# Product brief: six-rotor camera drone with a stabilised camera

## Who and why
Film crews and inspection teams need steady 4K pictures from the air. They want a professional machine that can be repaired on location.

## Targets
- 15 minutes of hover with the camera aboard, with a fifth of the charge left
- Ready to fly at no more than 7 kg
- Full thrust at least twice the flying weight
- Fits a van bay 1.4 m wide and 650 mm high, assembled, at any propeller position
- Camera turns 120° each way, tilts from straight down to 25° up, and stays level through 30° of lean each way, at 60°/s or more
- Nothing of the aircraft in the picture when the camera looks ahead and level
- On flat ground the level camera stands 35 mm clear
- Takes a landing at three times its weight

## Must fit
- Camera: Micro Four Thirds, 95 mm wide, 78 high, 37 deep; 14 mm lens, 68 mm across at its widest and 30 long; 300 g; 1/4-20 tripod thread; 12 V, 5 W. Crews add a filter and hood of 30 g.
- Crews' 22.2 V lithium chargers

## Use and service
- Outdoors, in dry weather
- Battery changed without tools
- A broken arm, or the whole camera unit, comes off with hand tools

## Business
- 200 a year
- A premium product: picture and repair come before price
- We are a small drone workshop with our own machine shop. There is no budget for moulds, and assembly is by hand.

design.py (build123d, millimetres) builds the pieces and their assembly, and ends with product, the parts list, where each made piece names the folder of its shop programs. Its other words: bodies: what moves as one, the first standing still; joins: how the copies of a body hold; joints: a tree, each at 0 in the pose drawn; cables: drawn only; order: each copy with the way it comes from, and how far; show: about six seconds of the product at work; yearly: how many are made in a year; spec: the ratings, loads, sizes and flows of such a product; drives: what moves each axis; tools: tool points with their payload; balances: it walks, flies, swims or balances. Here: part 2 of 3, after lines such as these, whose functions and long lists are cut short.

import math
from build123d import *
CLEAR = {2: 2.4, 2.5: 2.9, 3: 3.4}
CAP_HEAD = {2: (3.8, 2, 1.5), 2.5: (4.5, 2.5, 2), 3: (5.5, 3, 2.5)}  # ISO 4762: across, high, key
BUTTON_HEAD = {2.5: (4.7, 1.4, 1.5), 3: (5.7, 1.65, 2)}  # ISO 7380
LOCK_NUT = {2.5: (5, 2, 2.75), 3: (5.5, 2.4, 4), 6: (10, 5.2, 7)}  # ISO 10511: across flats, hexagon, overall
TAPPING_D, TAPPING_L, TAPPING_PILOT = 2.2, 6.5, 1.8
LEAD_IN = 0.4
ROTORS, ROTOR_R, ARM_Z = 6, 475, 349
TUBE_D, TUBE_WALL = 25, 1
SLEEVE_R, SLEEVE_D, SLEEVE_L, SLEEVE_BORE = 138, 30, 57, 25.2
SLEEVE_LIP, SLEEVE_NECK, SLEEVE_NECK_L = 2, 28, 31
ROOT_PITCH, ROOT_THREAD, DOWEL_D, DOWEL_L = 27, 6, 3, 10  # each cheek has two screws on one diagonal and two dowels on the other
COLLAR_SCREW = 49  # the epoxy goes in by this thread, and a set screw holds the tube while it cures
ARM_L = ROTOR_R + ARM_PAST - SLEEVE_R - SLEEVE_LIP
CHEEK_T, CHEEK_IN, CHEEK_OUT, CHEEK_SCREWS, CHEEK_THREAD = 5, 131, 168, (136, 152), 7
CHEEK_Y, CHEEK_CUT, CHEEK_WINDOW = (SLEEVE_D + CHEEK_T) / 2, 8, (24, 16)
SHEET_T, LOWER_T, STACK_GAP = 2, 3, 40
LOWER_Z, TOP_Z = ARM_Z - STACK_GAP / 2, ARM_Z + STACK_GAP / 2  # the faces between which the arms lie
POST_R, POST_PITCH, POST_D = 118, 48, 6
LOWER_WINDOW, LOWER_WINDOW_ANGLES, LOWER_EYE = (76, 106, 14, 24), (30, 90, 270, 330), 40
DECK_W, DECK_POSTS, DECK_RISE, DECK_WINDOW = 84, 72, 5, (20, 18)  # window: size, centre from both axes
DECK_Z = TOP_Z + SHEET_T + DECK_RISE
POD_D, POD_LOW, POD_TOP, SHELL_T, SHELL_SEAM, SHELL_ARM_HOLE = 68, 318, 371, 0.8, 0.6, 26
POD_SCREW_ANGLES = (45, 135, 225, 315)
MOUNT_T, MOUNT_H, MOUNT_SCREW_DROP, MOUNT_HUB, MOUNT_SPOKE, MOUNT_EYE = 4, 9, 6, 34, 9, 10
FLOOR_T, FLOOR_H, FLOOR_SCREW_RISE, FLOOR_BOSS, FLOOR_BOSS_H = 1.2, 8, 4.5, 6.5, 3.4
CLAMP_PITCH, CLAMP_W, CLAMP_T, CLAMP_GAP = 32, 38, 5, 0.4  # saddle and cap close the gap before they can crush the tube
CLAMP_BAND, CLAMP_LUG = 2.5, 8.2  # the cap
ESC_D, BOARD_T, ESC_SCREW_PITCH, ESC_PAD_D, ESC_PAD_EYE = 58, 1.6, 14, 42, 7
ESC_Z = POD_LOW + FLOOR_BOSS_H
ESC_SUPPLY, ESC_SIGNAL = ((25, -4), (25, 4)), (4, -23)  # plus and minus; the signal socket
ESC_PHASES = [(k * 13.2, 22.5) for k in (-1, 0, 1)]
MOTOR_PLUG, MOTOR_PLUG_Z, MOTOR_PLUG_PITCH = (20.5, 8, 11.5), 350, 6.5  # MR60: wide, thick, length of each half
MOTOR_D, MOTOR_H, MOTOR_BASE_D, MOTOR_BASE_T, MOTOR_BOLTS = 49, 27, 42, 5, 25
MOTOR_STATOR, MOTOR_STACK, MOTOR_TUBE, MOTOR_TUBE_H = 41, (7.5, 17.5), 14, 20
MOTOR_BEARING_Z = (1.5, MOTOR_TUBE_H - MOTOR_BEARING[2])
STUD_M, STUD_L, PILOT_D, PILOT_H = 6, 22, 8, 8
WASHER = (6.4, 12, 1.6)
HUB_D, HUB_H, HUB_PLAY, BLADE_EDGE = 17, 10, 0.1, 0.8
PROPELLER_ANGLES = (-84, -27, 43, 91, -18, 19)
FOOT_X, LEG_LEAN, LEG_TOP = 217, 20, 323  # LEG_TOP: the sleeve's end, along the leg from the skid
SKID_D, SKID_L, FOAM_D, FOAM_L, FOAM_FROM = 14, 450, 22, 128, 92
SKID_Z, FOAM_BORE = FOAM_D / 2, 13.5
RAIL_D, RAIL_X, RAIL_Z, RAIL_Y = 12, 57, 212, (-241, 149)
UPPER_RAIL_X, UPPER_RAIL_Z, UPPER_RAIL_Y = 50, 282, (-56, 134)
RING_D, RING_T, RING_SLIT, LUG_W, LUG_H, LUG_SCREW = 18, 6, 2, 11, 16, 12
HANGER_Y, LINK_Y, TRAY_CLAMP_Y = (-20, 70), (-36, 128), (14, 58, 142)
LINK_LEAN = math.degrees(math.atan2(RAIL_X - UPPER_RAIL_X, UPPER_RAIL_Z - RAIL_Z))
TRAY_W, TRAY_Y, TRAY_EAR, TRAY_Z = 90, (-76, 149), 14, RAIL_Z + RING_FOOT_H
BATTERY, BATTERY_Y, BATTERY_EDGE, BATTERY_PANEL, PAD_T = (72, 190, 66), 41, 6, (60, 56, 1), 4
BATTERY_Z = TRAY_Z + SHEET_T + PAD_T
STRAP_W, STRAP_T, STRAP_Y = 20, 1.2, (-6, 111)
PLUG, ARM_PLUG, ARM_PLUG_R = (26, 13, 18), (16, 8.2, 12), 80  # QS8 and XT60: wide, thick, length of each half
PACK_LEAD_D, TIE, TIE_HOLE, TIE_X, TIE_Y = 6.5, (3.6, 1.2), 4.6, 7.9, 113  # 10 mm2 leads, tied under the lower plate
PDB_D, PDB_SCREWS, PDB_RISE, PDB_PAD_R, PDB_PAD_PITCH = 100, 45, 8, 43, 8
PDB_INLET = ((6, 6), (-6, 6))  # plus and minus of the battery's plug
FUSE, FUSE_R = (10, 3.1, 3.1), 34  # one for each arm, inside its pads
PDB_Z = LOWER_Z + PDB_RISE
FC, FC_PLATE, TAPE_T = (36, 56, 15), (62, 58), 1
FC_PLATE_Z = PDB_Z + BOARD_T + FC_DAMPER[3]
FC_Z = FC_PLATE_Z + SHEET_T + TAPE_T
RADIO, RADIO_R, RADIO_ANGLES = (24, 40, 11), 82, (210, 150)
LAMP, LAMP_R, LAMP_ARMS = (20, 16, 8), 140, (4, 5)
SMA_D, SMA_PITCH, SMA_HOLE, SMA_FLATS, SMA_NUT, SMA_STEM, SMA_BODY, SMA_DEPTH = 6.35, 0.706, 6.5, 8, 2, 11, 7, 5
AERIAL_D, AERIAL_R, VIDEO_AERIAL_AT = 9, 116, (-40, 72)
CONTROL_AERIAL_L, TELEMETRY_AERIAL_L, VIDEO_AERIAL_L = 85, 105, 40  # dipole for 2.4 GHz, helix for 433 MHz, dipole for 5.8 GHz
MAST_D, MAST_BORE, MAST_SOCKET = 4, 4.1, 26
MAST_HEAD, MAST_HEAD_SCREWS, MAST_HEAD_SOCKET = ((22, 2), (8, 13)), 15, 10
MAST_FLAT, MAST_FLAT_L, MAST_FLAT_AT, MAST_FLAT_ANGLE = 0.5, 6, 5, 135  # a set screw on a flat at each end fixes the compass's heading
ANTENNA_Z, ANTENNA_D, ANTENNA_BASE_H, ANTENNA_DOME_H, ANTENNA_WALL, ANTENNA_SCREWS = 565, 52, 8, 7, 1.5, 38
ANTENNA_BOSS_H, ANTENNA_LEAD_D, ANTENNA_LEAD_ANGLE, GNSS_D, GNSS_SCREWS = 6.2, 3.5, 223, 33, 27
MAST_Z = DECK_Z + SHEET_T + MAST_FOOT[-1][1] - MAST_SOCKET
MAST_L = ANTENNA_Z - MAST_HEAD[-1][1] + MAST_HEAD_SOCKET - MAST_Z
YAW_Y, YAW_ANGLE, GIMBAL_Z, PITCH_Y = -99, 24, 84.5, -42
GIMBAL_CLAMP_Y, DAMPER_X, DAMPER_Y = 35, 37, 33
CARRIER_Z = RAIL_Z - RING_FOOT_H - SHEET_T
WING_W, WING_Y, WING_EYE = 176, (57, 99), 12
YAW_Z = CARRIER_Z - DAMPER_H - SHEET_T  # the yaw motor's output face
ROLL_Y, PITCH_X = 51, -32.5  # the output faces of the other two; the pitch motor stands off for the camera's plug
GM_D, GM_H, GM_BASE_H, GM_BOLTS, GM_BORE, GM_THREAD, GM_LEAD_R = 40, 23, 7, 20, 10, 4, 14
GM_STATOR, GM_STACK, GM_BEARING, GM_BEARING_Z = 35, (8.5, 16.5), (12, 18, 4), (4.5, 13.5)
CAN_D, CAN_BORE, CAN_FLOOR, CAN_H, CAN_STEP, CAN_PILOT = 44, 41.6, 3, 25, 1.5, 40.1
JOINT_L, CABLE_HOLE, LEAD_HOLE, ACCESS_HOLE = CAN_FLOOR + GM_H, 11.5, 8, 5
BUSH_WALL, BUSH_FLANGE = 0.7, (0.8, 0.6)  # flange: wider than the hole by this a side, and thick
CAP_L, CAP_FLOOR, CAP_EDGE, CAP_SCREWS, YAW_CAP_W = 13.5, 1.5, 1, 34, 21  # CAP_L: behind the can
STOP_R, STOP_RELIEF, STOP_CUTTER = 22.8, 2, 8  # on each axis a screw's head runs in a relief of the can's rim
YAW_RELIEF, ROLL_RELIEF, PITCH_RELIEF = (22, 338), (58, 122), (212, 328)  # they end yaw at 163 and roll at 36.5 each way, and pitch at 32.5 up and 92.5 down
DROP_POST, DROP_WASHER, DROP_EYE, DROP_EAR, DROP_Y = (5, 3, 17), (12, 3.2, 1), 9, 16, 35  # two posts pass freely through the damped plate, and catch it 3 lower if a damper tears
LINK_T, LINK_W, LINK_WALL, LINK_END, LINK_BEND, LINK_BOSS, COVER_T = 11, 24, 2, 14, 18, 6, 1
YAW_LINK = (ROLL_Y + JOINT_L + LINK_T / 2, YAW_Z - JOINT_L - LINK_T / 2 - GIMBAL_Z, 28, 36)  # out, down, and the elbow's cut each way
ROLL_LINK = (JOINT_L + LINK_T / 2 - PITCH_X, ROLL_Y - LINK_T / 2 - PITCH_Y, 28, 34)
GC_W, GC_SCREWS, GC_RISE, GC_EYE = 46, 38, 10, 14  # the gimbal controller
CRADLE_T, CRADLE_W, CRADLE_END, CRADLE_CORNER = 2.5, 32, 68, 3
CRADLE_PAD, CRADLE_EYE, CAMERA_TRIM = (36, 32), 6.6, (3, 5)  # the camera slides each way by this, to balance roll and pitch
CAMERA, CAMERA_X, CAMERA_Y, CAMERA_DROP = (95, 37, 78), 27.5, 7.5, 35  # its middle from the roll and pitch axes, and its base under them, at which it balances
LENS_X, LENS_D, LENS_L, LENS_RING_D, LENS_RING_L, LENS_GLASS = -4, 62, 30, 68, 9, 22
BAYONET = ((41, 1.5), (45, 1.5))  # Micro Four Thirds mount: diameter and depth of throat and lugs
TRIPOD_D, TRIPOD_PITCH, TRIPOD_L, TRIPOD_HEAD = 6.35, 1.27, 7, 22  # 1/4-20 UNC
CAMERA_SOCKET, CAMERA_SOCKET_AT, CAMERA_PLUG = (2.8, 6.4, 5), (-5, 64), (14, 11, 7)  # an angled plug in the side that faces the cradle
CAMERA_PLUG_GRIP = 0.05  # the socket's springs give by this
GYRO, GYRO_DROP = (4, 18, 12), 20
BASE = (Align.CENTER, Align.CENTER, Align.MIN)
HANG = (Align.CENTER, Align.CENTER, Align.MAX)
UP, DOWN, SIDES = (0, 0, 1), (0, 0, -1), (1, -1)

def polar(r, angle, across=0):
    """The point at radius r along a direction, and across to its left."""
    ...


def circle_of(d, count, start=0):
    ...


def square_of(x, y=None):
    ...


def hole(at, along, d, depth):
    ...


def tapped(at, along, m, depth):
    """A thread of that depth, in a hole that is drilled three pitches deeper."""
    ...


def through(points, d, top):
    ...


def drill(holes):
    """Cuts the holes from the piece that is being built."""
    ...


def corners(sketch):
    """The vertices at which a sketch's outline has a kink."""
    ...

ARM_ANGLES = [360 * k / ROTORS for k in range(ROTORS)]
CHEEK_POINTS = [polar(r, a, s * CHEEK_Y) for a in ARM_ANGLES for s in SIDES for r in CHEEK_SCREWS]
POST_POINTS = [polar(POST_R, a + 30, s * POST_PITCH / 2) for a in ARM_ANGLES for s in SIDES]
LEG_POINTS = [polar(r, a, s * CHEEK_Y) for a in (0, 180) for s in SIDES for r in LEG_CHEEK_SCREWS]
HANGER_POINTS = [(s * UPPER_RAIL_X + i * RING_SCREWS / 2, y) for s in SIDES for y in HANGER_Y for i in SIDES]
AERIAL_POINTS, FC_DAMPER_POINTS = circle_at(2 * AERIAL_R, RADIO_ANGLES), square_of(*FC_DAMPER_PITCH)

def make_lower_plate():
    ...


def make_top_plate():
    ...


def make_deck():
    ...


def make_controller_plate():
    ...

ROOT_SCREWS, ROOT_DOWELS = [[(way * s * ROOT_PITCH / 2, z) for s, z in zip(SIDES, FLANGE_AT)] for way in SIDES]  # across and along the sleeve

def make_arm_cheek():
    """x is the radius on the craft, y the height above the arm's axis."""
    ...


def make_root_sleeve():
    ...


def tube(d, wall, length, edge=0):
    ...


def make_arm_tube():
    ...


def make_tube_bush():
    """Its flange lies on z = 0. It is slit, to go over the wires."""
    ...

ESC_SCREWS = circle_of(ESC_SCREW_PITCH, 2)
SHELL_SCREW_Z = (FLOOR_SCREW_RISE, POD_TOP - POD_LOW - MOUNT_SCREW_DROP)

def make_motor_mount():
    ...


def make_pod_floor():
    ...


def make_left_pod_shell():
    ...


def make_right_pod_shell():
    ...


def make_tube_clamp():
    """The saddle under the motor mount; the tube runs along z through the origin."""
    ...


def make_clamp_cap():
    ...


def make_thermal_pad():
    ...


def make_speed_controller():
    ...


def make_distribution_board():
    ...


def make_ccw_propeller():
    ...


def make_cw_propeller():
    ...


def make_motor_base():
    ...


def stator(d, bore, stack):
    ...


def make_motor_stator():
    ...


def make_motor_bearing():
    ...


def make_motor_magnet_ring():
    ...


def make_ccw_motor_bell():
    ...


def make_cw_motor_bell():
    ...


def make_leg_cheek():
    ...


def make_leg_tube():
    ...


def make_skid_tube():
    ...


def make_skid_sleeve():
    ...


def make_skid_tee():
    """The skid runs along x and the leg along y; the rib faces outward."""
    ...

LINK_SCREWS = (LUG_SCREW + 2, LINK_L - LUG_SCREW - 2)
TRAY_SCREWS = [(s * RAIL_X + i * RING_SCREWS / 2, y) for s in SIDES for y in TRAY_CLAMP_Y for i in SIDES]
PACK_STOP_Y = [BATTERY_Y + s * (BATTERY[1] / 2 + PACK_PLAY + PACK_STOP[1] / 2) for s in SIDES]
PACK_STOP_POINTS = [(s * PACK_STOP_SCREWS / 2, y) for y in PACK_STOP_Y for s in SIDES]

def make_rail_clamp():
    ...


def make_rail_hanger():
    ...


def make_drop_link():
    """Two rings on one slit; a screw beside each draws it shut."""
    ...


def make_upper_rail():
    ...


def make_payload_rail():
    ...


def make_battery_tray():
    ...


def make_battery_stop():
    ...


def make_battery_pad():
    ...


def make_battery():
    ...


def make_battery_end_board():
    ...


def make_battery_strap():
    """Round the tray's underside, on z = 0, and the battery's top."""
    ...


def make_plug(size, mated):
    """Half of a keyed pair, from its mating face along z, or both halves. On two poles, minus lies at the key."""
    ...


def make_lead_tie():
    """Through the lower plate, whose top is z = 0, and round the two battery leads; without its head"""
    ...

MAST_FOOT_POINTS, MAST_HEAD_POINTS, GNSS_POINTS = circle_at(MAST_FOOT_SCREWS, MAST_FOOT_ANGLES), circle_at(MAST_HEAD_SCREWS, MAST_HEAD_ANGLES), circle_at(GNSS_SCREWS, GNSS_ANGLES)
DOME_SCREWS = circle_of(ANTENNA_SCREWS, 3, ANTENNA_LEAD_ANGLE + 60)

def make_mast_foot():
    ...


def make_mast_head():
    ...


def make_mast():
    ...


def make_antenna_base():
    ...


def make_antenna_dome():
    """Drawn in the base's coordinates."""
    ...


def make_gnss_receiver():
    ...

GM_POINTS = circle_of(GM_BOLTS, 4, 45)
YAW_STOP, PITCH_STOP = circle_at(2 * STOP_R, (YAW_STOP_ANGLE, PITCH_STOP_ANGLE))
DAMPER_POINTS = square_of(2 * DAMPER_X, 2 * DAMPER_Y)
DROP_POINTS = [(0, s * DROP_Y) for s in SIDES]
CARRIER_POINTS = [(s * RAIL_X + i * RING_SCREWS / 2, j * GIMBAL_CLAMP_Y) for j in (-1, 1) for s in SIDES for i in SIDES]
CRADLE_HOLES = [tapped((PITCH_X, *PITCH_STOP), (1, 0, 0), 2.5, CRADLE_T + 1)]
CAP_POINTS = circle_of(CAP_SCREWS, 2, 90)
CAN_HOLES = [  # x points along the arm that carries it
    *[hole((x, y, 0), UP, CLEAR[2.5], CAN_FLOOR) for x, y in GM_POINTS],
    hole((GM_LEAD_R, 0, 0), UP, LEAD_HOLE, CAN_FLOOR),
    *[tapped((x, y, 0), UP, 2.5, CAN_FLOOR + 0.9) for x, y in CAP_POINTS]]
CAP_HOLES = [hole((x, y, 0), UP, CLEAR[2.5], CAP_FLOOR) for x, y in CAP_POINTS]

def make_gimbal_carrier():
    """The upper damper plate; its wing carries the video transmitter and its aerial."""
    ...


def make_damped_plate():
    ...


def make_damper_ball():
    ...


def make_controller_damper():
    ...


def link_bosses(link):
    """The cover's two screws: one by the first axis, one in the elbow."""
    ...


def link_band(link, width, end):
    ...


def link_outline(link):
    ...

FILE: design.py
def link_holes(link):
    """At each end: cable and screw holes in the motor's wall, and holes for the driver in the other."""
    out, down = link[:2]
    holes = [tapped((x, y, LINK_W / 2 - COVER_T), DOWN, 2, 6) for x, y in link_bosses(link)]
    for face in (Plane((0, LINK_T / 2, 0), x_dir=(1, 0, 0), z_dir=(0, 1, 0)), Plane((out - LINK_T / 2, -down, 0), x_dir=(0, 1, 0), z_dir=(-1, 0, 0))):
        into, depth = tuple(-face.z_dir), LINK_WALL + 1
        holes += [hole(face.from_local_coords((x, y, 0)), into, CLEAR[2.5], depth) for x, y in GM_POINTS]
        holes += [hole(face.from_local_coords((x, y, -LINK_T)), face.z_dir, ACCESS_HOLE, depth) for x, y in GM_POINTS]
        holes += [hole(face.origin, into, CABLE_HOLE, depth), hole(face.from_local_coords((GM_LEAD_R, 0, 0)), into, LEAD_HOLE, depth)]
    return holes


YAW_ARM_HOLES = link_holes(YAW_LINK)
ROLL_ARM_HOLES = [*link_holes(ROLL_LINK), tapped((STOP_R, LINK_T / 2, 0), (0, -1, 0), 2.5, LINK_WALL + 1)]  # the last takes the roll stop


def gimbal_arm(link, holes):
    """A channel for the wires, open toward +z."""
    with BuildPart() as arm:
        with BuildSketch(Plane.XY.offset(-LINK_W / 2)):
            add(link_outline(link))
        extrude(amount=LINK_W - COVER_T)
        with BuildSketch(Plane.XY.offset(LINK_WALL - LINK_W / 2)) as channel:
            add(link_band(link, LINK_T - 2 * LINK_WALL, LINK_END - LINK_WALL))
            fillet(corners(channel.sketch_local), 3.1)
        extrude(amount=LINK_W, mode=Mode.SUBTRACT)
        drill(holes)
    return arm.part


def make_yaw_arm():
    return gimbal_arm(YAW_LINK, YAW_ARM_HOLES)


def make_roll_arm():
    return gimbal_arm(ROLL_LINK, ROLL_ARM_HOLES)


def cover_holes(link):
    return through(link_bosses(link), CLEAR[2], COVER_T)


def arm_cover(link):
    with BuildPart() as cover:
        extrude(link_outline(link), amount=COVER_T, dir=UP)
        drill(cover_holes(link))
    return cover.part


def make_yaw_arm_cover():
    return arm_cover(YAW_LINK)


def make_roll_arm_cover():
    return arm_cover(ROLL_LINK)


CAN_OUTSIDE = [((CAN_BORE - 0.1) / 2, 0), ((CAN_BORE - 0.1) / 2, CAN_STEP), (CAN_D / 2, CAN_STEP), (CAN_D / 2, CAN_H - 0.5), (CAN_D / 2 - 0.5, CAN_H)]
CAN_INSIDE = [(CAN_BORE / 2, CAN_H), (CAN_BORE / 2, CAN_FLOOR + 3), (CAN_PILOT / 2, CAN_FLOOR + 2), (CAN_PILOT / 2, CAN_FLOOR), (CABLE_HOLE / 2, CAN_FLOOR), (CABLE_HOLE / 2, 0)]
CAP_H, CAP_NOTCH = CAP_L + CAN_STEP, (LINK_W + 1, LINK_T + CAN_STEP + 0.5)


def motor_can(reliefs):
    with BuildPart() as can:
        with BuildSketch(Plane.XZ):
            Polygon(*CAN_OUTSIDE, *CAN_INSIDE, align=None)
        revolve(axis=Axis.Z)
        for start, end in reliefs:
            with BuildSketch(Plane.XY.offset(CAN_H)):
                with BuildLine(mode=Mode.PRIVATE) as rim:
                    CenterArc((0, 0), (CAN_D + CAN_BORE) / 4, start, end - start)
                SlotArc(rim.wire(), STOP_CUTTER)
            extrude(amount=-STOP_RELIEF, mode=Mode.SUBTRACT)
        drill([{**h, "depth": CAN_FLOOR, **({"tap_depth": CAN_FLOOR} if "tap" in h else {})} for h in CAN_HOLES])
    return can.part


def make_yaw_can():
    return motor_can([YAW_RELIEF])


def make_motor_can():
    """It serves both roll and pitch."""
    return motor_can([ROLL_RELIEF, PITCH_RELIEF])


def make_motor_cap():
    with BuildPart() as cap:
        Cylinder(CAN_D / 2, CAP_H, align=BASE)
        chamfer(cap.edges().group_by(Axis.Z)[0], CAP_EDGE)
        drill([hole((0, 0, CAP_H), DOWN, CAN_BORE, CAP_H - CAP_FLOOR), *CAP_HOLES])
        chamfer(cap.edges().group_by(Axis.Z)[-1].sort_by(SortBy.RADIUS)[0], LEAD_IN)
        with Locations((CAN_D / 2, 0, CAP_H)):
            Box(CAN_D / 2, *CAP_NOTCH, align=HANG, mode=Mode.SUBTRACT)  # the arm leaves here
    return cap.part


def make_yaw_cap():
    """A self-adhesive lid over the driver's holes."""
    with BuildPart() as cap:
        with BuildSketch():
            RectangleRounded(YAW_CAP_W, YAW_CAP_W, 3)
        extrude(amount=COVER_T)
    return cap.part


def make_gimbal_motor_base():
    bore, outside, width = GM_BEARING
    with BuildPart() as base:
        Cylinder(GM_D / 2, GM_BASE_H, align=BASE)
        with Locations((0, 0, GM_THREAD + 1)):
            Cylinder(GM_D / 2 - 1.5, GM_BASE_H, align=BASE, mode=Mode.SUBTRACT)
        Cylinder(outside / 2 + 1, GM_BEARING_Z[1] + width, align=BASE)
        drill([hole((0, 0, 0), UP, outside - 3, GM_H), hole((0, 0, GM_BEARING_Z[0]), UP, outside, width), hole((0, 0, GM_BEARING_Z[1]), UP, outside, width)])
        drill([hole((x, y, 0), UP, 2.5, GM_THREAD) for x, y in GM_POINTS])
    return base.part


def make_gimbal_motor_encoder():
    with BuildPart() as board:
        with BuildSketch(Plane.XY.offset(GM_THREAD + 1)):
            Circle(GM_D / 2 - 2)
            Circle(GM_BEARING[1] / 2 + 1.5, mode=Mode.SUBTRACT)
        extrude(amount=1)
        with Locations([(*polar(GM_STATOR / 2, a), GM_THREAD + 2) for a in (0, 90)]):
            Box(2, 2, 1, align=BASE)  # the sensors read the rotor's magnets
    return board.part


def make_gimbal_motor_stator():
    return stator(GM_STATOR, GM_BEARING[1] + 2, (GM_STACK[0] - 1, GM_STACK[1] + 1))


def make_gimbal_motor_bearing():
    bore, outside, width = GM_BEARING
    return tube(outside, (outside - bore) / 2, width)


def make_gimbal_motor_rotor():
    shaft, low, high, roof = GM_BEARING[0] / 2 - 0.02, GM_BEARING_Z[0] - 0.1, GM_BEARING_Z[1] + GM_BEARING[2] + 0.1, GM_H - GM_THREAD - 0.5
    with BuildPart() as rotor:
        with BuildSketch(Plane.XZ):
            Polygon((GM_BORE / 2, 2), (shaft + 0.7, 2), (shaft + 0.7, low), (shaft, low), (shaft, high), (shaft + 0.7, high), (shaft + 0.7, roof), (GM_STATOR / 2 + 0.4, roof),
                    (GM_STATOR / 2 + 0.4, GM_BASE_H + 1), (GM_D / 2, GM_BASE_H + 1), (GM_D / 2, GM_H - 1), (GM_D / 2 - 1, GM_H), (GM_BORE / 2, GM_H), align=None)
        revolve(axis=Axis.Z)
        drill([hole((x, y, GM_H), DOWN, 2.5, GM_THREAD) for x, y in GM_POINTS])
    return rotor.part


def make_camera_cradle():
    """Drawn where the roll and pitch axes cross."""
    inner, low = PITCH_X + CRADLE_T, -CAMERA_DROP - CRADLE_T
    with BuildPart() as cradle:
        with BuildSketch(Plane.XZ) as section:
            Polygon((PITCH_X, 0), (PITCH_X, low), (CRADLE_END, low), (CRADLE_END, -CAMERA_DROP), (inner, -CAMERA_DROP), (inner, 0), align=None)
            fillet([v for v in section.vertices() if (v.X, v.Y) == (PITCH_X, low)], 2 * CRADLE_T)
            fillet([v for v in section.vertices() if (v.X, v.Y) == (inner, -CAMERA_DROP)], CRADLE_T)
        extrude(amount=CRADLE_W / 2, both=True)
        fillet(cradle.edges().filter_by(Axis.Z).group_by(Axis.X)[-1], CRADLE_CORNER)
        with BuildSketch(Plane.YZ.offset(PITCH_X)):
            Circle(CRADLE_W / 2)
        extrude(amount=CRADLE_T)
        with BuildSketch(Plane.YZ.offset(PITCH_X)):
            Circle(CABLE_HOLE / 2)
            with Locations(GM_POINTS):
                Circle(CLEAR[2.5] / 2)
        extrude(amount=CRADLE_T, mode=Mode.SUBTRACT)
        for size, corner, mode in ((CRADLE_PAD, CRADLE_CORNER, Mode.ADD), ([CRADLE_EYE + 2 * trim for trim in CAMERA_TRIM], CRADLE_EYE / 2, Mode.SUBTRACT)):
            with BuildSketch(Plane.XY.offset(low)):
                with Locations((CAMERA_X, CAMERA_Y)):
                    RectangleRounded(*size, corner)
            extrude(amount=CRADLE_T, mode=mode)
        drill(CRADLE_HOLES)
    return cradle.part


# ---- Camera, bought; drawn on its tripod thread

LENS_PLANE = Plane((LENS_X, -CAMERA[1] / 2, CAMERA[2] / 2 - 1), x_dir=(1, 0, 0), z_dir=(0, -1, 0))

SOCKET_PLANE = Plane((-CAMERA[0] / 2, *CAMERA_SOCKET_AT), x_dir=DOWN, z_dir=(-1, 0, 0))


def bayonet():
    (throat, depth), (lugs, thick) = BAYONET
    with BuildPart(mode=Mode.PRIVATE) as mount:
        Cylinder(throat / 2, depth, align=HANG)
        with Locations((0, 0, -depth)):
            Cylinder(lugs / 2, thick, align=HANG)
            Box(lugs, lugs / 2, thick, align=HANG)  # the lock, against turning
    return mount.part


def make_camera_body():
    width, depth, height = CAMERA
    with BuildPart() as body:
        Box(*CAMERA, align=BASE)
        chamfer(body.edges().filter_by(Axis.Z), 3)
        fillet(body.faces().sort_by(Axis.Z)[-1].edges(), 1.5)
        with Locations((width / 2 - 13, -4, height)):
            Cylinder(6, 2.5, align=BASE)  # shutter button
        with Locations((-8, 4, height)):
            Box(40, 18, 2, align=BASE)
        with Locations(LENS_PLANE * Pos(width / 2 - 7.5 - LENS_X, 0)):
            Cylinder(3.5, 2, align=BASE)  # lens release
        with Locations((0, depth / 2, height / 2)):
            Box(64, 1, 48, mode=Mode.SUBTRACT)  # screen
        with Locations((width / 2, 0, height / 2)):
            Box(1, 18, 46, mode=Mode.SUBTRACT)  # card door
        with Locations(SOCKET_PLANE):
            Box(*CAMERA_SOCKET, align=HANG, mode=Mode.SUBTRACT)
        add(LENS_PLANE * bayonet(), mode=Mode.SUBTRACT)
        drill([hole((0, 0, 0), UP, TRIPOD_D, TRIPOD_L)])
    return body.part


def make_camera_lens():
    r, ring = LENS_D / 2, LENS_RING_D / 2
    with BuildPart() as lens:
        with BuildSketch(Plane.XZ):
            Polygon((0, 0), (ring, 0), (ring, LENS_RING_L), (r, LENS_RING_L + 1), (r, 18), (r - 1, 18.5), (r, 19), (r, LENS_L - 1.5), (r - 1.5, LENS_L), (r - 5, LENS_L), (r - 5.5, LENS_L - 2),
                    (r - 9, LENS_L - 2), (r - 9, LENS_L - 1), (r - 11, LENS_L - 1), (LENS_GLASS / 2, LENS_L - 4), (LENS_GLASS / 2, LENS_L - 6), (0, LENS_L - 6), align=None)
        revolve(axis=Axis.Z)
        add(bayonet())
    return lens.part


def make_camera_glass():
    with BuildPart() as glass:
        with BuildSketch(Plane.XZ):
            with BuildLine():
                Polyline((0, 4), (0, 0), (LENS_GLASS / 2, 0), (LENS_GLASS / 2, 1.5))
                TangentArc((0, 4), (LENS_GLASS / 2, 1.5), tangent=(1, 0))
            make_face()
        revolve(axis=Axis.Z)
    return glass.part


def make_camera_screw():
    with BuildPart() as screw:
        Cylinder(TRIPOD_D / 2, TRIPOD_L, align=HANG)
        Cylinder(TRIPOD_HEAD / 2, 2.5, align=BASE)
        with Locations((0, 0, 2.5)):
            Box(13, 1.5, 1.2, align=HANG, mode=Mode.SUBTRACT)
    return screw.part


def make_camera_plug():
    """Its lead leaves toward +x."""
    with BuildPart() as plug:
        with Locations((CAMERA_PLUG[0] / 4, 0)):
            Box(*CAMERA_PLUG, align=BASE)
        chamfer(plug.edges().group_by(Axis.Z)[-1], 1)
        Box(CAMERA_SOCKET[0] + CAMERA_PLUG_GRIP, *CAMERA_SOCKET[1:], align=HANG)
    return plug.part


# ---- Other bought parts


def cased_unit(size, edge=2):
    with BuildPart() as unit:
        with BuildSketch():
            RectangleRounded(*size[:2], edge)
        extrude(amount=size[2])
        chamfer(unit.edges().group_by(Axis.Z)[-1], 0.8)
    return unit.part


def make_flight_controller():
    return cased_unit(FC, 4)


def make_radio():
    return cased_unit(RADIO)


def make_lamp():
    return cased_unit(LAMP, 5)


def make_branch_fuse():
    with BuildPart() as block:
        Box(*FUSE, align=BASE)
    return block.part


def make_gyro():
    return cased_unit((GYRO[2], GYRO[1], GYRO[0]))


def make_controller_pad():
    with BuildPart() as pad:
        with BuildSketch():
            RectangleRounded(FC[0] - 2, FC[1] - 4, 3)
        extrude(amount=TAPE_T)
    return pad.part


def make_gimbal_controller():
    with BuildPart() as board:
        with BuildSketch():
            RectangleRounded(GC_W, GC_W, 3)
            Circle(GC_EYE / 2, mode=Mode.SUBTRACT)
        extrude(amount=BOARD_T)
        with PolarLocations(GC_W / 2 - 4, 4):
            Box(5, 22, BOARD_T + 4, align=BASE)  # keyed sockets
        drill(through(square_of(GC_SCREWS), 2.7, BOARD_T))
    return board.part


def make_aerial_socket():
    """An angled bulkhead socket; its hexagon lies on the plate, z = 0, and its lead leaves toward -x."""
    with BuildPart() as socket:
        with BuildSketch():
            RegularPolygon(SMA_FLATS / 2, 6, major_radius=False)
        extrude(amount=SMA_NUT)
        Box(SMA_BODY, SMA_BODY, SMA_NUT + SMA_BODY, align=BASE)
        Cylinder(SMA_D / 2, SMA_STEM, align=HANG)
    return socket.part


def make_aerial_nut():
    with BuildPart() as nut:
        with BuildSketch():
            RegularPolygon(SMA_FLATS / 2, 6, major_radius=False)
            Circle(SMA_D / 2, mode=Mode.SUBTRACT)
        extrude(amount=SMA_NUT)
    return nut.part


def make_aerial(length):
    """From its coupling nut, on z = 0, to its tip."""
    r = AERIAL_D / 2
    with BuildPart() as whip:
        with BuildSketch(Plane.XZ):
            Polygon((0, 0), (r, 0), (r, 16), (r - 1.2, length), (0, length), align=None)
        revolve(axis=Axis.Z)
        fillet(whip.edges().group_by(Axis.Z)[-1], 2)
        drill([hole((0, 0, 0), UP, SMA_D, SMA_DEPTH)])
    return whip.part


def make_dowel():
    with BuildPart() as dowel:
        Cylinder(DOWEL_D / 2, DOWEL_L, align=BASE)
        chamfer(dowel.edges().filter_by(GeomType.CIRCLE), 0.3)
    return dowel.part


def make_bush(hole_d, wall=LINK_WALL):
    """It lines a cable hole; its flange lies on z = 0."""
    over, thick = BUSH_FLANGE
    with BuildPart() as bush:
        Cylinder(hole_d / 2, wall, align=HANG)
        Cylinder(hole_d / 2 + over, thick, align=BASE)
        Cylinder(hole_d / 2 - BUSH_WALL, 4 * wall, mode=Mode.SUBTRACT)
    return bush.part


def make_grommet():
    r = LOWER_EYE / 2
    with BuildPart() as grommet:
        with BuildSketch(Plane.XZ):
            with Locations((r, LOWER_T / 2)):
                RectangleRounded(8, LOWER_T + 4.4, 0.9)
            with Locations((r, 0)):
                Rectangle(r, LOWER_T, align=Align.MIN, mode=Mode.SUBTRACT)
        revolve(axis=Axis.Z)
    return grommet.part


def make_spacer(d, bore, length):
    return tube(d, (d - bore) / 2, length)


def make_screw(m, length, button=False):
    across, high, key = (BUTTON_HEAD if button else CAP_HEAD)[m]
    with BuildPart() as screw:
        Cylinder(across / 2, high, align=BASE)
        chamfer(screw.edges().group_by(Axis.Z)[-1], 0.7 * high if button else 0.1 * m)
        Cylinder(m / 2, length, align=HANG)
        with BuildSketch(Plane.XY.offset(high)):
            RegularPolygon(key / 2, 6, major_radius=False)
        extrude(amount=-0.55 * high, mode=Mode.SUBTRACT)
    return screw.part


def make_set_screw(m, length):
    with BuildPart() as screw:
        Cylinder(m / 2, length, align=HANG)
        with BuildSketch():
            RegularPolygon(m / 4, 6, major_radius=False)
        extrude(amount=-m / 2, mode=Mode.SUBTRACT)
    return screw.part


def make_tapping_screw():
    with BuildPart() as screw:
        Cylinder(2, 1.6, align=BASE)
        chamfer(screw.edges().group_by(Axis.Z)[-1], 0.6)
        Cylinder(TAPPING_D / 2, TAPPING_L, align=HANG)
    return screw.part


def make_lock_nut(m):
    flats, hexagon, high = LOCK_NUT[m]
    with BuildPart() as nut:
        with BuildSketch():
            RegularPolygon(flats / 2, 6, major_radius=False)
        extrude(amount=hexagon)
        Cylinder(0.47 * flats, high, align=BASE)
        chamfer(nut.edges().group_by(Axis.Z)[-1], 0.07 * flats)
        Cylinder(m / 2, high, align=BASE, mode=Mode.SUBTRACT)
    return nut.part


# ---- Places


def aim(at, z, x=None):
    """The place at a point whose z points that way."""
    return Location(Plane(tuple(at), x_dir=x, z_dir=tuple(z)))


def flat(points, z, way=UP):
    return [aim((x, y, z), way, (1, 0, 0)) for x, y in points]


ARMS = [Rot(0, 0, a) for a in ARM_ANGLES]
PODS = [arm * Pos(ROTOR_R, 0, 0) for arm in ARMS]
MOTORS = [pod * Pos(0, 0, POD_TOP) for pod in PODS]
BELLS = [Pos(*polar(ROTOR_R, a), POD_TOP) * Rot(0, 0, turn) for a, turn in zip(ARM_ANGLES, PROPELLER_ANGLES)]
LEGS = [Rot(0, 0, a) for a in (0, 180)]
TEES = [leg * Pos(FOOT_X, 0, SKID_Z) * Rot(0, -LEG_LEAN, 0) * aim((0, 0, 0), (1, 0, 0), (0, 1, 0)) for leg in LEGS]
SLEEVES = [arm * aim((SLEEVE_R, 0, ARM_Z), (1, 0, 0), DOWN) for arm in ARMS] + [tee * aim((0, LEG_TOP, 0), (0, -1, 0), DOWN) for tee in TEES]
TUBE_BUSHES = [at for sleeve in SLEEVES[:ROTORS] for at in (sleeve * aim((0, 0, 0), DOWN, (1, 0, 0)), sleeve * Pos(0, 0, SLEEVE_LIP + ARM_L))]


def on_rail(side, x, y, z, foot):
    """A ring on the rail, with its foot up (1) or down (-1), and its screw's head outboard."""
    return aim((side * x, y, z), (0, side * foot, 0), (side, 0, 0)) * Pos(0, 0, -RING_T / 2)


HANGERS = [on_rail(s, UPPER_RAIL_X, y, UPPER_RAIL_Z, 1) for s in SIDES for y in HANGER_Y]
TRAY_CLAMPS = [on_rail(s, RAIL_X, y, RAIL_Z, 1) for s in SIDES for y in TRAY_CLAMP_Y]
GIMBAL_CLAMPS = [on_rail(s, RAIL_X, YAW_Y + j * GIMBAL_CLAMP_Y, RAIL_Z, -1) for j in (-1, 1) for s in SIDES]
LINKS = [on_rail(s, RAIL_X, y, RAIL_Z, -1) * Rot(0, 0, LINK_LEAN) for s in SIDES for y in LINK_Y]
PINCHES = [ring * aim((LUG_W / 2, LUG_SCREW, RING_T / 2), (1, 0, 0)) for ring in HANGERS + TRAY_CLAMPS + GIMBAL_CLAMPS] + [link * aim((LUG_W / 2, y, RING_T / 2), (1, 0, 0)) for link in LINKS for y in LINK_SCREWS]
BATTERY_AT = Pos(0, BATTERY_Y, BATTERY_Z)
MAIN_PLUG = aim((54, 168, 194), (1, 0, 0.25), (0, 1, 0))
RADIOS = [Rot(0, 0, a) * Pos(RADIO_R, 0, LOWER_Z) for a in RADIO_ANGLES]
LAMPS = [ARMS[k] * Pos(LAMP_R, 0, TOP_Z + SHEET_T) for k in LAMP_ARMS]
ANTENNA, MAST = Pos(0, 0, ANTENNA_Z), Pos(0, 0, MAST_Z) * Rot(0, 0, MAST_FLAT_ANGLE)

MOUNT = Pos(0, YAW_Y, 0)
GIMBAL = MOUNT * Rot(0, 0, YAW_ANGLE)
TRANSMITTER = MOUNT * Pos(0, sum(WING_Y) / 2, CARRIER_Z + SHEET_T) * Rot(0, 0, 90)
AERIAL_SOCKETS = [*[Rot(0, 0, a) * Pos(AERIAL_R, 0, LOWER_Z) for a in RADIO_ANGLES], MOUNT * Pos(*VIDEO_AERIAL_AT, CARRIER_Z + SHEET_T) * Rot(0, 0, 180)]
AERIALS = [at * aim((0, 0, SMA_DEPTH - SMA_STEM), DOWN) for at in AERIAL_SOCKETS]
CANS = [GIMBAL * aim((0, 0, YAW_Z - JOINT_L), UP, (0, 1, 0)), GIMBAL * aim((0, ROLL_Y + JOINT_L, GIMBAL_Z), (0, -1, 0), UP), GIMBAL * aim((PITCH_X - JOINT_L, PITCH_Y, GIMBAL_Z), (1, 0, 0), (0, 1, 0))]
STATORS = [can * Pos(0, 0, CAN_FLOOR) for can in CANS]
GIMBAL_ROTORS = [STATORS[0] * Rot(0, 0, -YAW_ANGLE), *STATORS[1:]]
GIMBAL_ARMS = [GIMBAL * aim((0, 0, YAW_Z - JOINT_L - LINK_T / 2), (1, 0, 0), (0, 1, 0)), GIMBAL * aim((0, ROLL_Y - LINK_T / 2, GIMBAL_Z), DOWN, (-1, 0, 0))]
CRADLE = GIMBAL * Pos(0, PITCH_Y, GIMBAL_Z)
CAMERA_AT = CRADLE * Pos(CAMERA_X, CAMERA_Y, -CAMERA_DROP)
LENS_AT, CAMERA_PLUG_AT = CAMERA_AT * LENS_PLANE.location, CAMERA_AT * SOCKET_PLANE.location
OUTPUT_WALLS = (SHEET_T, LINK_WALL, CRADLE_T)
STATOR_BUSHES = [can * aim((0, 0, -LINK_WALL), DOWN, (1, 0, 0)) for can in CANS]
CABLE_BUSHES = STATOR_BUSHES + [rotor * Pos(0, 0, GM_H + t) for rotor, t in zip(GIMBAL_ROTORS, OUTPUT_WALLS)]
LEAD_BUSHES = [at * Pos(GM_LEAD_R, 0, 0) for at in STATOR_BUSHES]

if __name__ == "__main__":
    m3x6, m3x8, m25x5, m25x4 = make_screw(3, 6, True), make_screw(3, 8, True), make_screw(2.5, 5), make_screw(2.5, 4, True)
    m25x6, m25x8, m25x16, m25x30, m2x6 = make_screw(2.5, 6, True), make_screw(2.5, 8), make_screw(2.5, 16), make_screw(2.5, 30), make_screw(2, 6)
    m3x10, m3x12, m3x16, grub, stop_screw = make_screw(3, 10, True), make_screw(3, 12), make_screw(3, 16), make_set_screw(3, 4), make_screw(2.5, 4)
    nut, prop_nut, washer, tapping = make_lock_nut(3), make_lock_nut(STUD_M), make_spacer(WASHER[1], WASHER[0], WASHER[2]), make_tapping_screw()
    post, deck_spacer, board_post, gc_post = make_spacer(POST_D, 3, STACK_GAP), make_spacer(POST_D, 3.2, DECK_RISE), make_spacer(POST_D, 3, PDB_RISE), make_spacer(5, 2.5, GC_RISE)
    cheek, sleeve, arm_tube, mount, floor, clamp = make_arm_cheek(), make_root_sleeve(), make_arm_tube(), make_motor_mount(), make_pod_floor(), make_tube_clamp()
    left_shell, right_shell, esc, pad, ccw, cw = make_left_pod_shell(), make_right_pod_shell(), make_speed_controller(), make_thermal_pad(), make_ccw_propeller(), make_cw_propeller()
    base, windings, bearing, ring, ccw_bell, cw_bell = make_motor_base(), make_motor_stator(), make_motor_bearing(), make_motor_magnet_ring(), make_ccw_motor_bell(), make_cw_motor_bell()
    leg_cheek, leg_tube, skid, foam, skid_tee = make_leg_cheek(), make_leg_tube(), make_skid_tube(), make_skid_sleeve(), make_skid_tee()
    hanger, rail_clamp, link, upper_rail, rail, strap = make_rail_hanger(), make_rail_clamp(), make_drop_link(), make_upper_rail(), make_payload_rail(), make_battery_strap()
    ball, can, cap, fc_damper, radio, lamp = make_damper_ball(), make_motor_can(), make_motor_cap(), make_controller_damper(), make_radio(), make_lamp()
    gm_base, gm_encoder, gm_stator, gm_bearing, gm_rotor = make_gimbal_motor_base(), make_gimbal_motor_encoder(), make_gimbal_motor_stator(), make_gimbal_motor_bearing(), make_gimbal_motor_rotor()
    cable_bush, lead_bush, tube_bush, clamp_cap, dowel, pack_stop = make_bush(CABLE_HOLE), make_bush(LEAD_HOLE), make_tube_bush(), make_clamp_cap(), make_dowel(), make_battery_stop()
    motor_plug, arm_plug, aerial_socket, aerial_nut, m25x5_button = make_plug(MOTOR_PLUG, True), make_plug(ARM_PLUG, True), make_aerial_socket(), make_aerial_nut(), make_screw(2.5, 5, True)
    drop_post, drop_washer, drop_low, branch_fuse = make_spacer(*DROP_POST), make_spacer(*DROP_WASHER), CARRIER_Z - DROP_POST[2], make_branch_fuse()
    under, over, cheek_face = LOWER_Z - LOWER_T, TOP_Z + SHEET_T, SLEEVE_D / 2 + CHEEK_T
    assembly = Compound(children=[
        Pos(0, 0, under) * make_lower_plate(),  # Lower plate-1
        Pos(0, 0, under) * make_grommet(),  # Plate grommet-1
        Pos(0, 0, TOP_Z) * make_top_plate(),  # Top plate-1
        *[at * post for at in flat(POST_POINTS, LOWER_Z)],  # Stack post
        *[at * m3x8 for at in flat(CHEEK_POINTS + POST_POINTS, under, DOWN)],  # Lower plate screw
        *[at * m3x8 for at in flat(CHEEK_POINTS + POST_POINTS, over)],  # Top plate screw
        Pos(0, 0, DECK_Z) * make_deck(),  # Deck-1
        *[at * deck_spacer for at in flat(square_of(DECK_POSTS), over)],  # Deck spacer
        *[at * m3x16 for at in flat(square_of(DECK_POSTS), DECK_Z + SHEET_T)],  # Deck screw
        *[at * nut for at in flat(square_of(DECK_POSTS), TOP_Z, DOWN)],  # Deck nut
        *[arm * aim((0, s * CHEEK_Y + CHEEK_T / 2, ARM_Z), (0, -1, 0), (1, 0, 0)) * cheek for arm in ARMS for s in SIDES],  # Arm cheek
        *[at * sleeve for at in SLEEVES],  # Root sleeve
        *[at * aim((x, s * cheek_face, z), (0, -s, 0)) * dowel for at in SLEEVES for s in SIDES for x, z in ROOT_DOWELS],  # Root dowel
        *[at * aim((x, s * cheek_face, z), (0, s, 0)) * m3x10 for at in SLEEVES for s in SIDES for x, z in ROOT_SCREWS],  # Root screw
        *[at * aim((0, -TUBE_D / 2 - 4, COLLAR_SCREW), (0, -1, 0)) * grub for at in SLEEVES],  # Collar screw
        *[at * Pos(0, 0, SLEEVE_LIP) * arm_tube for at in SLEEVES[:ROTORS]],  # Arm tube
        *[at * tube_bush for at in TUBE_BUSHES],  # Tube bush
        *[at * mount for at in MOTORS],  # Motor mount
        *[pod * aim(((s * CLAMP_PITCH - CLAMP_T) / 2, 0, ARM_Z), (1, 0, 0), (0, 1, 0)) * clamp for pod in PODS for s in SIDES],  # Tube clamp
        *[pod * aim(((s * CLAMP_PITCH - CLAMP_T) / 2, 0, ARM_Z), (1, 0, 0), (0, -1, 0)) * clamp_cap for pod in PODS for s in SIDES],  # Clamp cap
        *[pod * at * m25x30 for pod in PODS for at in flat(square_of(CLAMP_PITCH), ARM_Z - CLAMP_LUG, DOWN)],  # Clamp screw
        *[pod * Pos(0, 0, POD_LOW) * floor for pod in PODS],  # Pod floor
        *[pod * Pos(0, 0, POD_LOW + FLOOR_T) * pad for pod in PODS],  # Thermal pad
        *[pod * Pos(0, 0, ESC_Z) * esc for pod in PODS],  # Speed controller
        *[pod * at * m25x5_button for pod in PODS for at in flat(ESC_SCREWS, ESC_Z + BOARD_T)],  # Board screw
        *[pod * Pos(*ESC_PHASES[1], MOTOR_PLUG_Z) * motor_plug for pod in PODS],  # Motor plug
        *[pod * Pos(0, 0, POD_LOW) * left_shell for pod in PODS],  # Left pod shell
        *[pod * Pos(0, 0, POD_LOW) * right_shell for pod in PODS],  # Right pod shell

        *[pod * Rot(0, 0, a) * aim((POD_D / 2, 0, POD_LOW + z), (1, 0, 0)) * m25x4 for pod in PODS for a in POD_SCREW_ANGLES for z in SHELL_SCREW_Z],  # Shell screw
        *[at * base for at in MOTORS],  # Motor base
        *[at * windings for at in MOTORS],  # Motor stator
        *[at * Pos(0, 0, z) * bearing for at in MOTORS for z in MOTOR_BEARING_Z],  # Motor bearing
        *[at * ring for at in BELLS],  # Motor magnet ring
        *[at * ccw_bell for at in BELLS[0::2]],  # CCW motor bell
        *[at * cw_bell for at in BELLS[1::2]],  # CW motor bell
        *[motor * at * m3x8 for motor in MOTORS for at in flat(circle_of(MOTOR_BOLTS, 4, 45), -MOUNT_T, DOWN)],  # Motor screw
        *[at * Pos(0, 0, MOTOR_H) * ccw for at in BELLS[0::2]],  # CCW propeller
        *[at * Pos(0, 0, MOTOR_H) * cw for at in BELLS[1::2]],  # CW propeller
        *[at * Pos(0, 0, MOTOR_H + HUB_H) * washer for at in BELLS],  # Hub washer
        *[at * Pos(0, 0, MOTOR_H + HUB_H + WASHER[2]) * prop_nut for at in BELLS],  # Hub nut
        *[leg * aim((0, s * CHEEK_Y + CHEEK_T / 2, under), (0, -1, 0), (1, 0, 0)) * leg_cheek for leg in LEGS for s in SIDES],  # Leg cheek
        *[at * m3x8 for at in flat(LEG_POINTS, LOWER_Z)],  # Leg screw
        *[at * Pos(0, 0, SLEEVE_LIP) * leg_tube for at in SLEEVES[ROTORS:]],  # Leg tube
        *[tee * skid_tee for tee in TEES],  # Skid tee
        *[tee * aim((-SKID_L / 2, 0, 0), (1, 0, 0), (0, 1, 0)) * skid for tee in TEES],  # Skid tube
        *[tee * aim((s * FOAM_FROM, 0, 0), (s, 0, 0)) * foam for tee in TEES for s in SIDES],  # Skid sleeve
        *[at * hanger for at in HANGERS],  # Rail hanger
        *[at * m3x8 for at in flat(HANGER_POINTS, LOWER_Z)],  # Hanger screw
        *[aim((s * UPPER_RAIL_X, UPPER_RAIL_Y[0], UPPER_RAIL_Z), (0, 1, 0)) * upper_rail for s in SIDES],  # Upper rail
        *[at * link for at in LINKS],  # Drop link
        *[aim((s * RAIL_X, RAIL_Y[0], RAIL_Z), (0, 1, 0)) * rail for s in SIDES],  # Payload rail
        *[at * rail_clamp for at in TRAY_CLAMPS + GIMBAL_CLAMPS[2:]],  # Rail clamp
        *[at * rail_clamp for at in GIMBAL_CLAMPS[:2]],  # Bright rail clamp
        *[at * m3x12 for at in PINCHES],  # Pinch screw
        Pos(0, 0, TRAY_Z) * make_battery_tray(),  # Battery tray-1
        *[at * m3x8 for at in flat(TRAY_SCREWS, TRAY_Z + SHEET_T)],  # Tray screw
        *[Pos(0, y, TRAY_Z + SHEET_T) * pack_stop for y in PACK_STOP_Y],  # Battery stop
        *[at * tapping for at in flat(PACK_STOP_POINTS, TRAY_Z, DOWN)],  # Battery stop screw
        Pos(0, BATTERY_Y, TRAY_Z + SHEET_T) * make_battery_pad(),  # Battery pad-1
        BATTERY_AT * make_battery(),  # Battery-1
        BATTERY_AT * make_battery_end_board(),  # Battery end board-1
        *[Pos(0, y, TRAY_Z) * strap for y in STRAP_Y],  # Battery strap
        MAIN_PLUG * make_plug(PLUG, True),  # Battery plug-1
        Pos(0, TIE_Y, LOWER_Z) * make_lead_tie(),  # Lead tie-1
        *[arm * aim((ARM_PLUG_R, 0, ARM_Z), (1, 0, 0), (0, -1, 0)) * arm_plug for arm in ARMS],  # Arm plug
        *[at * board_post for at in flat(square_of(PDB_SCREWS), LOWER_Z)],  # Board post
        *[at * m3x6 for at in flat(square_of(PDB_SCREWS), under, DOWN)],  # Board post screw
        Pos(0, 0, PDB_Z) * make_distribution_board(),  # Distribution board-1
        *[arm * Pos(FUSE_R, 0, PDB_Z + BOARD_T) * branch_fuse for arm in ARMS],  # Branch fuse
        *[at * m3x6 for at in flat(square_of(PDB_SCREWS), PDB_Z + BOARD_T)],  # Distribution board screw
        *[at * fc_damper for at in flat(FC_DAMPER_POINTS, PDB_Z + BOARD_T)],  # Controller damper
        Pos(0, 0, FC_PLATE_Z) * make_controller_plate(),  # Controller plate-1
        Pos(0, 0, FC_Z - TAPE_T) * make_controller_pad(),  # Controller pad-1
        Pos(0, 0, FC_Z) * make_flight_controller(),  # Flight controller-1
        RADIOS[0] * radio,  # Control receiver-1
        RADIOS[1] * radio,  # Telemetry radio-1
        TRANSMITTER * radio,  # Video transmitter-1
        *[at * aerial_socket for at in AERIAL_SOCKETS],  # Aerial socket
        *[at * aim((0, 0, -t), DOWN) * aerial_nut for at, t in zip(AERIAL_SOCKETS, (LOWER_T, LOWER_T, SHEET_T))],  # Aerial nut
        AERIALS[0] * make_aerial(CONTROL_AERIAL_L),  # Control aerial-1
        AERIALS[1] * make_aerial(TELEMETRY_AERIAL_L),  # Telemetry aerial-1
        AERIALS[2] * make_aerial(VIDEO_AERIAL_L),  # Video aerial-1
        *[at * lamp for at in LAMPS],  # Nose lamp
        Pos(0, 0, DECK_Z + SHEET_T) * make_mast_foot(),  # Mast foot-1
        *[at * m25x6 for at in flat(MAST_FOOT_POINTS, DECK_Z, DOWN)],  # Mast foot screw
        MAST * aim((MAST_D / 2 - MAST_FLAT + 4, 0, MAST_FLAT_AT), (1, 0, 0)) * grub,  # Mast set screw-1
        MAST * aim((MAST_D / 2 - MAST_FLAT + 3, 0, MAST_L - MAST_FLAT_AT), (1, 0, 0)) * make_set_screw(2.5, 3),  # Head set screw-1
        MAST * make_mast(),  # Mast-1
        ANTENNA * Rot(180, 0, 0) * make_mast_head(),  # Mast head-1
        ANTENNA * make_antenna_base(),  # Antenna base-1
        ANTENNA * Pos(0, 0, ANTENNA_BOSS_H) * make_gnss_receiver(),  # GNSS receiver-1
        ANTENNA * make_antenna_dome(),  # Antenna dome-1
        *[ANTENNA * at * tapping for at in flat(MAST_HEAD_POINTS, -MAST_HEAD[0][1], DOWN) + flat(DOME_SCREWS, 0, DOWN) + flat(GNSS_POINTS, ANTENNA_BOSS_H + BOARD_T)],  # Antenna screw
        MOUNT * Pos(0, 0, CARRIER_Z) * make_gimbal_carrier(),  # Gimbal carrier-1
        *[MOUNT * at * m3x8 for at in flat(CARRIER_POINTS, CARRIER_Z, DOWN)],  # Carrier screw
        *[MOUNT * at * ball for at in flat(DAMPER_POINTS, YAW_Z + SHEET_T)],  # Damper ball
        MOUNT * Pos(0, 0, YAW_Z) * make_damped_plate(),  # Damped plate-1
        MOUNT * aim((*YAW_STOP, YAW_Z), DOWN) * make_screw(2.5, 6),  # Yaw stop screw-1
        MOUNT * Pos(*YAW_STOP, YAW_Z + SHEET_T) * make_lock_nut(2.5),  # Yaw stop nut-1
        *[MOUNT * at * drop_post for at in flat(DROP_POINTS, drop_low)],  # Safety post
        *[MOUNT * at * drop_washer for at in flat(DROP_POINTS, drop_low, DOWN)],  # Safety washer
        *[MOUNT * at * m3x8 for at in flat(DROP_POINTS, CARRIER_Z + SHEET_T) + flat(DROP_POINTS, drop_low - DROP_WASHER[2], DOWN)],  # Safety bolt
        *[MOUNT * at * gc_post for at in flat(square_of(GC_SCREWS), YAW_Z + SHEET_T)],  # Gimbal board post
        MOUNT * Pos(0, 0, YAW_Z + SHEET_T + GC_RISE) * make_gimbal_controller(),  # Gimbal controller-1
        *[MOUNT * at * m25x6 for at in flat(square_of(GC_SCREWS), YAW_Z, DOWN) + flat(square_of(GC_SCREWS), YAW_Z + SHEET_T + GC_RISE + BOARD_T)],  # Gimbal board screw
        CANS[0] * make_yaw_can(),  # Yaw can-1
        *[at * can for at in CANS[1:]],  # Motor can
        *[at * gm_base for at in STATORS],  # Gimbal motor base
        *[at * gm_encoder for at in STATORS],  # Gimbal motor encoder
        *[at * gm_stator for at in STATORS],  # Gimbal motor stator
        *[at * Pos(0, 0, z) * gm_bearing for at in STATORS for z in GM_BEARING_Z],  # Gimbal motor bearing
        *[at * gm_rotor for at in GIMBAL_ROTORS],  # Gimbal motor rotor
        *[joint * at * m25x8 for joint in CANS for at in flat(GM_POINTS, -LINK_WALL, DOWN)],  # Stator screw
        *[joint * at * m25x5 for joint, t in zip(GIMBAL_ROTORS, OUTPUT_WALLS) for at in flat(GM_POINTS, GM_H + t)],  # Output screw
        *[at * cable_bush for at in CABLE_BUSHES[:-1]],  # Cable bush
        CABLE_BUSHES[-1] * make_bush(CABLE_HOLE, CRADLE_T),  # Cradle bush-1
        *[at * lead_bush for at in LEAD_BUSHES],  # Lead bush
        GIMBAL_ARMS[0] * make_yaw_arm(),  # Yaw arm-1
        GIMBAL_ARMS[1] * make_roll_arm(),  # Roll arm-1
        GIMBAL_ARMS[0] * Pos(0, 0, LINK_W / 2 - COVER_T) * make_yaw_arm_cover(),  # Yaw arm cover-1
        GIMBAL_ARMS[1] * Pos(0, 0, LINK_W / 2 - COVER_T) * make_roll_arm_cover(),  # Roll arm cover-1
        *[arm * at * m2x6 for arm, link in zip(GIMBAL_ARMS, (YAW_LINK, ROLL_LINK)) for at in flat(link_bosses(link), LINK_W / 2)],  # Cover screw
        CANS[0] * Pos(0, 0, -LINK_T - COVER_T) * make_yaw_cap(),  # Yaw cap-1
        *[at * Pos(0, 0, -CAP_L) * cap for at in CANS[1:]],  # Motor cap
        *[joint * at * m25x16 for joint in CANS[1:] for at in flat(CAP_POINTS, -CAP_L, DOWN)],  # Cap screw
        CRADLE * make_camera_cradle(),  # Camera cradle-1
        GIMBAL_ARMS[1] * aim((STOP_R, LINK_T / 2, 0), (0, 1, 0)) * stop_screw,  # Roll stop screw-1
        CRADLE * aim((PITCH_X, *PITCH_STOP), (-1, 0, 0)) * stop_screw,  # Pitch stop screw-1
        CRADLE * aim((PITCH_X + CRADLE_T, 0, -GYRO_DROP), (1, 0, 0), UP) * make_gyro(),  # Camera gyro-1
        CAMERA_AT * make_camera_body(),  # Camera body-1
        CAMERA_PLUG_AT * make_camera_plug(),  # Camera plug-1
        LENS_AT * make_camera_lens(),  # Camera lens-1
        LENS_AT * Pos(0, 0, LENS_L - 6) * make_camera_glass(),  # Camera glass-1
        CAMERA_AT * aim((0, 0, -CRADLE_T), DOWN) * make_camera_screw(),  # Camera screw-1
    ])


# ---- Wiring


def point(place, at=(0, 0, 0)):
    return [round(v, 3) for v in (place * Pos(*at)).position]


def heading(place, way):
    return [round(v, 5) for v in ((place * Pos(*way)).position - place.position).normalized()]


def route(body, place, stops, radius):
    """A cable's way through corners that are rounded to the radius."""
    stops = [Vector(p) for p in stops]
    ways = [(b - a).normalized() for a, b in zip(stops, stops[1:])]
    marks = [(stops[0], ways[0])]
    for corner, before, after in zip(stops[1:], ways, ways[1:]):
        back = radius * math.tan(math.radians(before.get_angle(after)) / 2)
        marks += [(corner - before * back, before), (corner + after * back, after)]
    marks.append((stops[-1], ways[-1]))
    marks = [m for m, following in zip(marks, marks[1:]) if (following[0] - m[0]).length > 1] + marks[-1:]
    return [[body, point(place, p), heading(place, w)] for p, w in marks]


def cable(d, colour, *parts):
    return {"d": d, "finish": f"{colour} rubber", "through": [mark for part in parts for mark in part]}


HERE, POLES = Location(), (("#c4261d", -1), ("black", 1))
PDB_TOP, ESC_TOP, FC_MID, GC_TOP = PDB_Z + BOARD_T, ESC_Z + BOARD_T, FC_Z + FC[2] / 2, YAW_Z + SHEET_T + GC_RISE + BOARD_T + 4
SOCKET_H, VH_H, BEND = 4.3, 11, 3.1  # BEND: a cable's radius, in diameters
ARM_WIRE_D, COAX_D, LOOMS, LOOM_RING = 3, 1.8, (2.5, 2.5, 2.5, 2.5, 1.6), 2.3  # 1.5 mm2; RG178; seven cores of AWG 28, four for the gyro


def arm_cables(k):
    """Supply and signal through the arm's two bushes, then the three phases by the motor's plug."""
    arm, pod, high, bend = ARMS[k], PODS[k], ARM_Z + 2.5, BEND * ARM_WIRE_D
    found = []
    for (colour, s), (x, y) in zip(POLES, ESC_SUPPLY):
        t, pin, half, bushed = s * PDB_PAD_PITCH / 2, s * ARM_PLUG[0] / 4, ARM_PLUG[2], s * 0.53 * ARM_WIRE_D
        stops = [(PDB_PAD_R, t, PDB_TOP), (PDB_PAD_R, t, ARM_Z), (ARM_PLUG_R - half, pin, ARM_Z)]
        found.append(cable(ARM_WIRE_D, colour, route("frame", arm, stops, bend)))
        stops = [(ARM_PLUG_R + half, pin, ARM_Z), (104, pin, ARM_Z), (124, bushed, ARM_Z), (ROTOR_R + x, bushed, ARM_Z), (ROTOR_R + x, y, ESC_TOP)]
        found.append(cable(ARM_WIRE_D, colour, route("frame", arm, stops, bend)))
    c, s = polar(1, ARM_ANGLES[k])
    wall = min(FC[0] / 2 / max(abs(c), 0.01), FC[1] / 2 / max(abs(s), 0.01)) - 1.2 * (k % 3 > 0)
    x, y = ESC_SIGNAL
    stops = [(wall, 0, FC_MID), (100, 0, FC_MID), (124, 0, high), (ROTOR_R + 28, 0, high), (ROTOR_R + 22, -21, high - 2), (ROTOR_R + x, y, high - 6), (ROTOR_R + x, y, ESC_TOP + SOCKET_H)]
    found.append(cable(1.5, "#d9772b", route("frame", arm, stops, 5)))
    for (x, y), n in zip(ESC_PHASES, (-1, 0, 1)):
        pin, half = n * MOTOR_PLUG_PITCH, MOTOR_PLUG[2]
        for top, foot in (((3.2 * n, 19.2, POD_TOP + MOTOR_STACK[0] - 1.5), (pin, y, MOTOR_PLUG_Z + half)), ((pin, y, MOTOR_PLUG_Z - half), (x, y, ESC_TOP))):
            stops = [top, (*top[:2], top[2] - 3.9), (*foot[:2], foot[2] + 3.9), foot]
            found.append(cable(ARM_WIRE_D, "black", route("frame", pod, stops, bend)))
    return found


def power_cables():
    """Battery to its plug, and plug to the distribution board."""
    found, end, tied, bend = [], PLUG[2], LOWER_Z - LOWER_T - PACK_LEAD_D / 2, BEND * PACK_LEAD_D
    for (colour, s), main in zip(POLES, PDB_INLET):
        t, rear, inner = -s * PLUG[0] / 4, BATTERY_Y + BATTERY[1] / 2, -s * 0.55 * PACK_LEAD_D
        stops = [(-18 + t, rear, 270), (-18 + t, 168 + t, 270), (-18 + t, 168 + t, 200), point(MAIN_PLUG, (t, 0, -end - 26)), point(MAIN_PLUG, (t, 0, -end))]
        found.append(cable(PACK_LEAD_D, colour, route("frame", HERE, stops, bend)))
        stops = [(*main, PDB_Z), (*main, 313), (main[0], 45, 313), (inner, 75, tied), (inner, 135, tied), (78, 166 - t, 304), (116, 168 + t, 262), point(MAIN_PLUG, (t, 0, end + 29)), point(MAIN_PLUG, (t, 0, end))]
        found.append(cable(PACK_LEAD_D, colour, route("frame", HERE, stops, bend)))
    return found
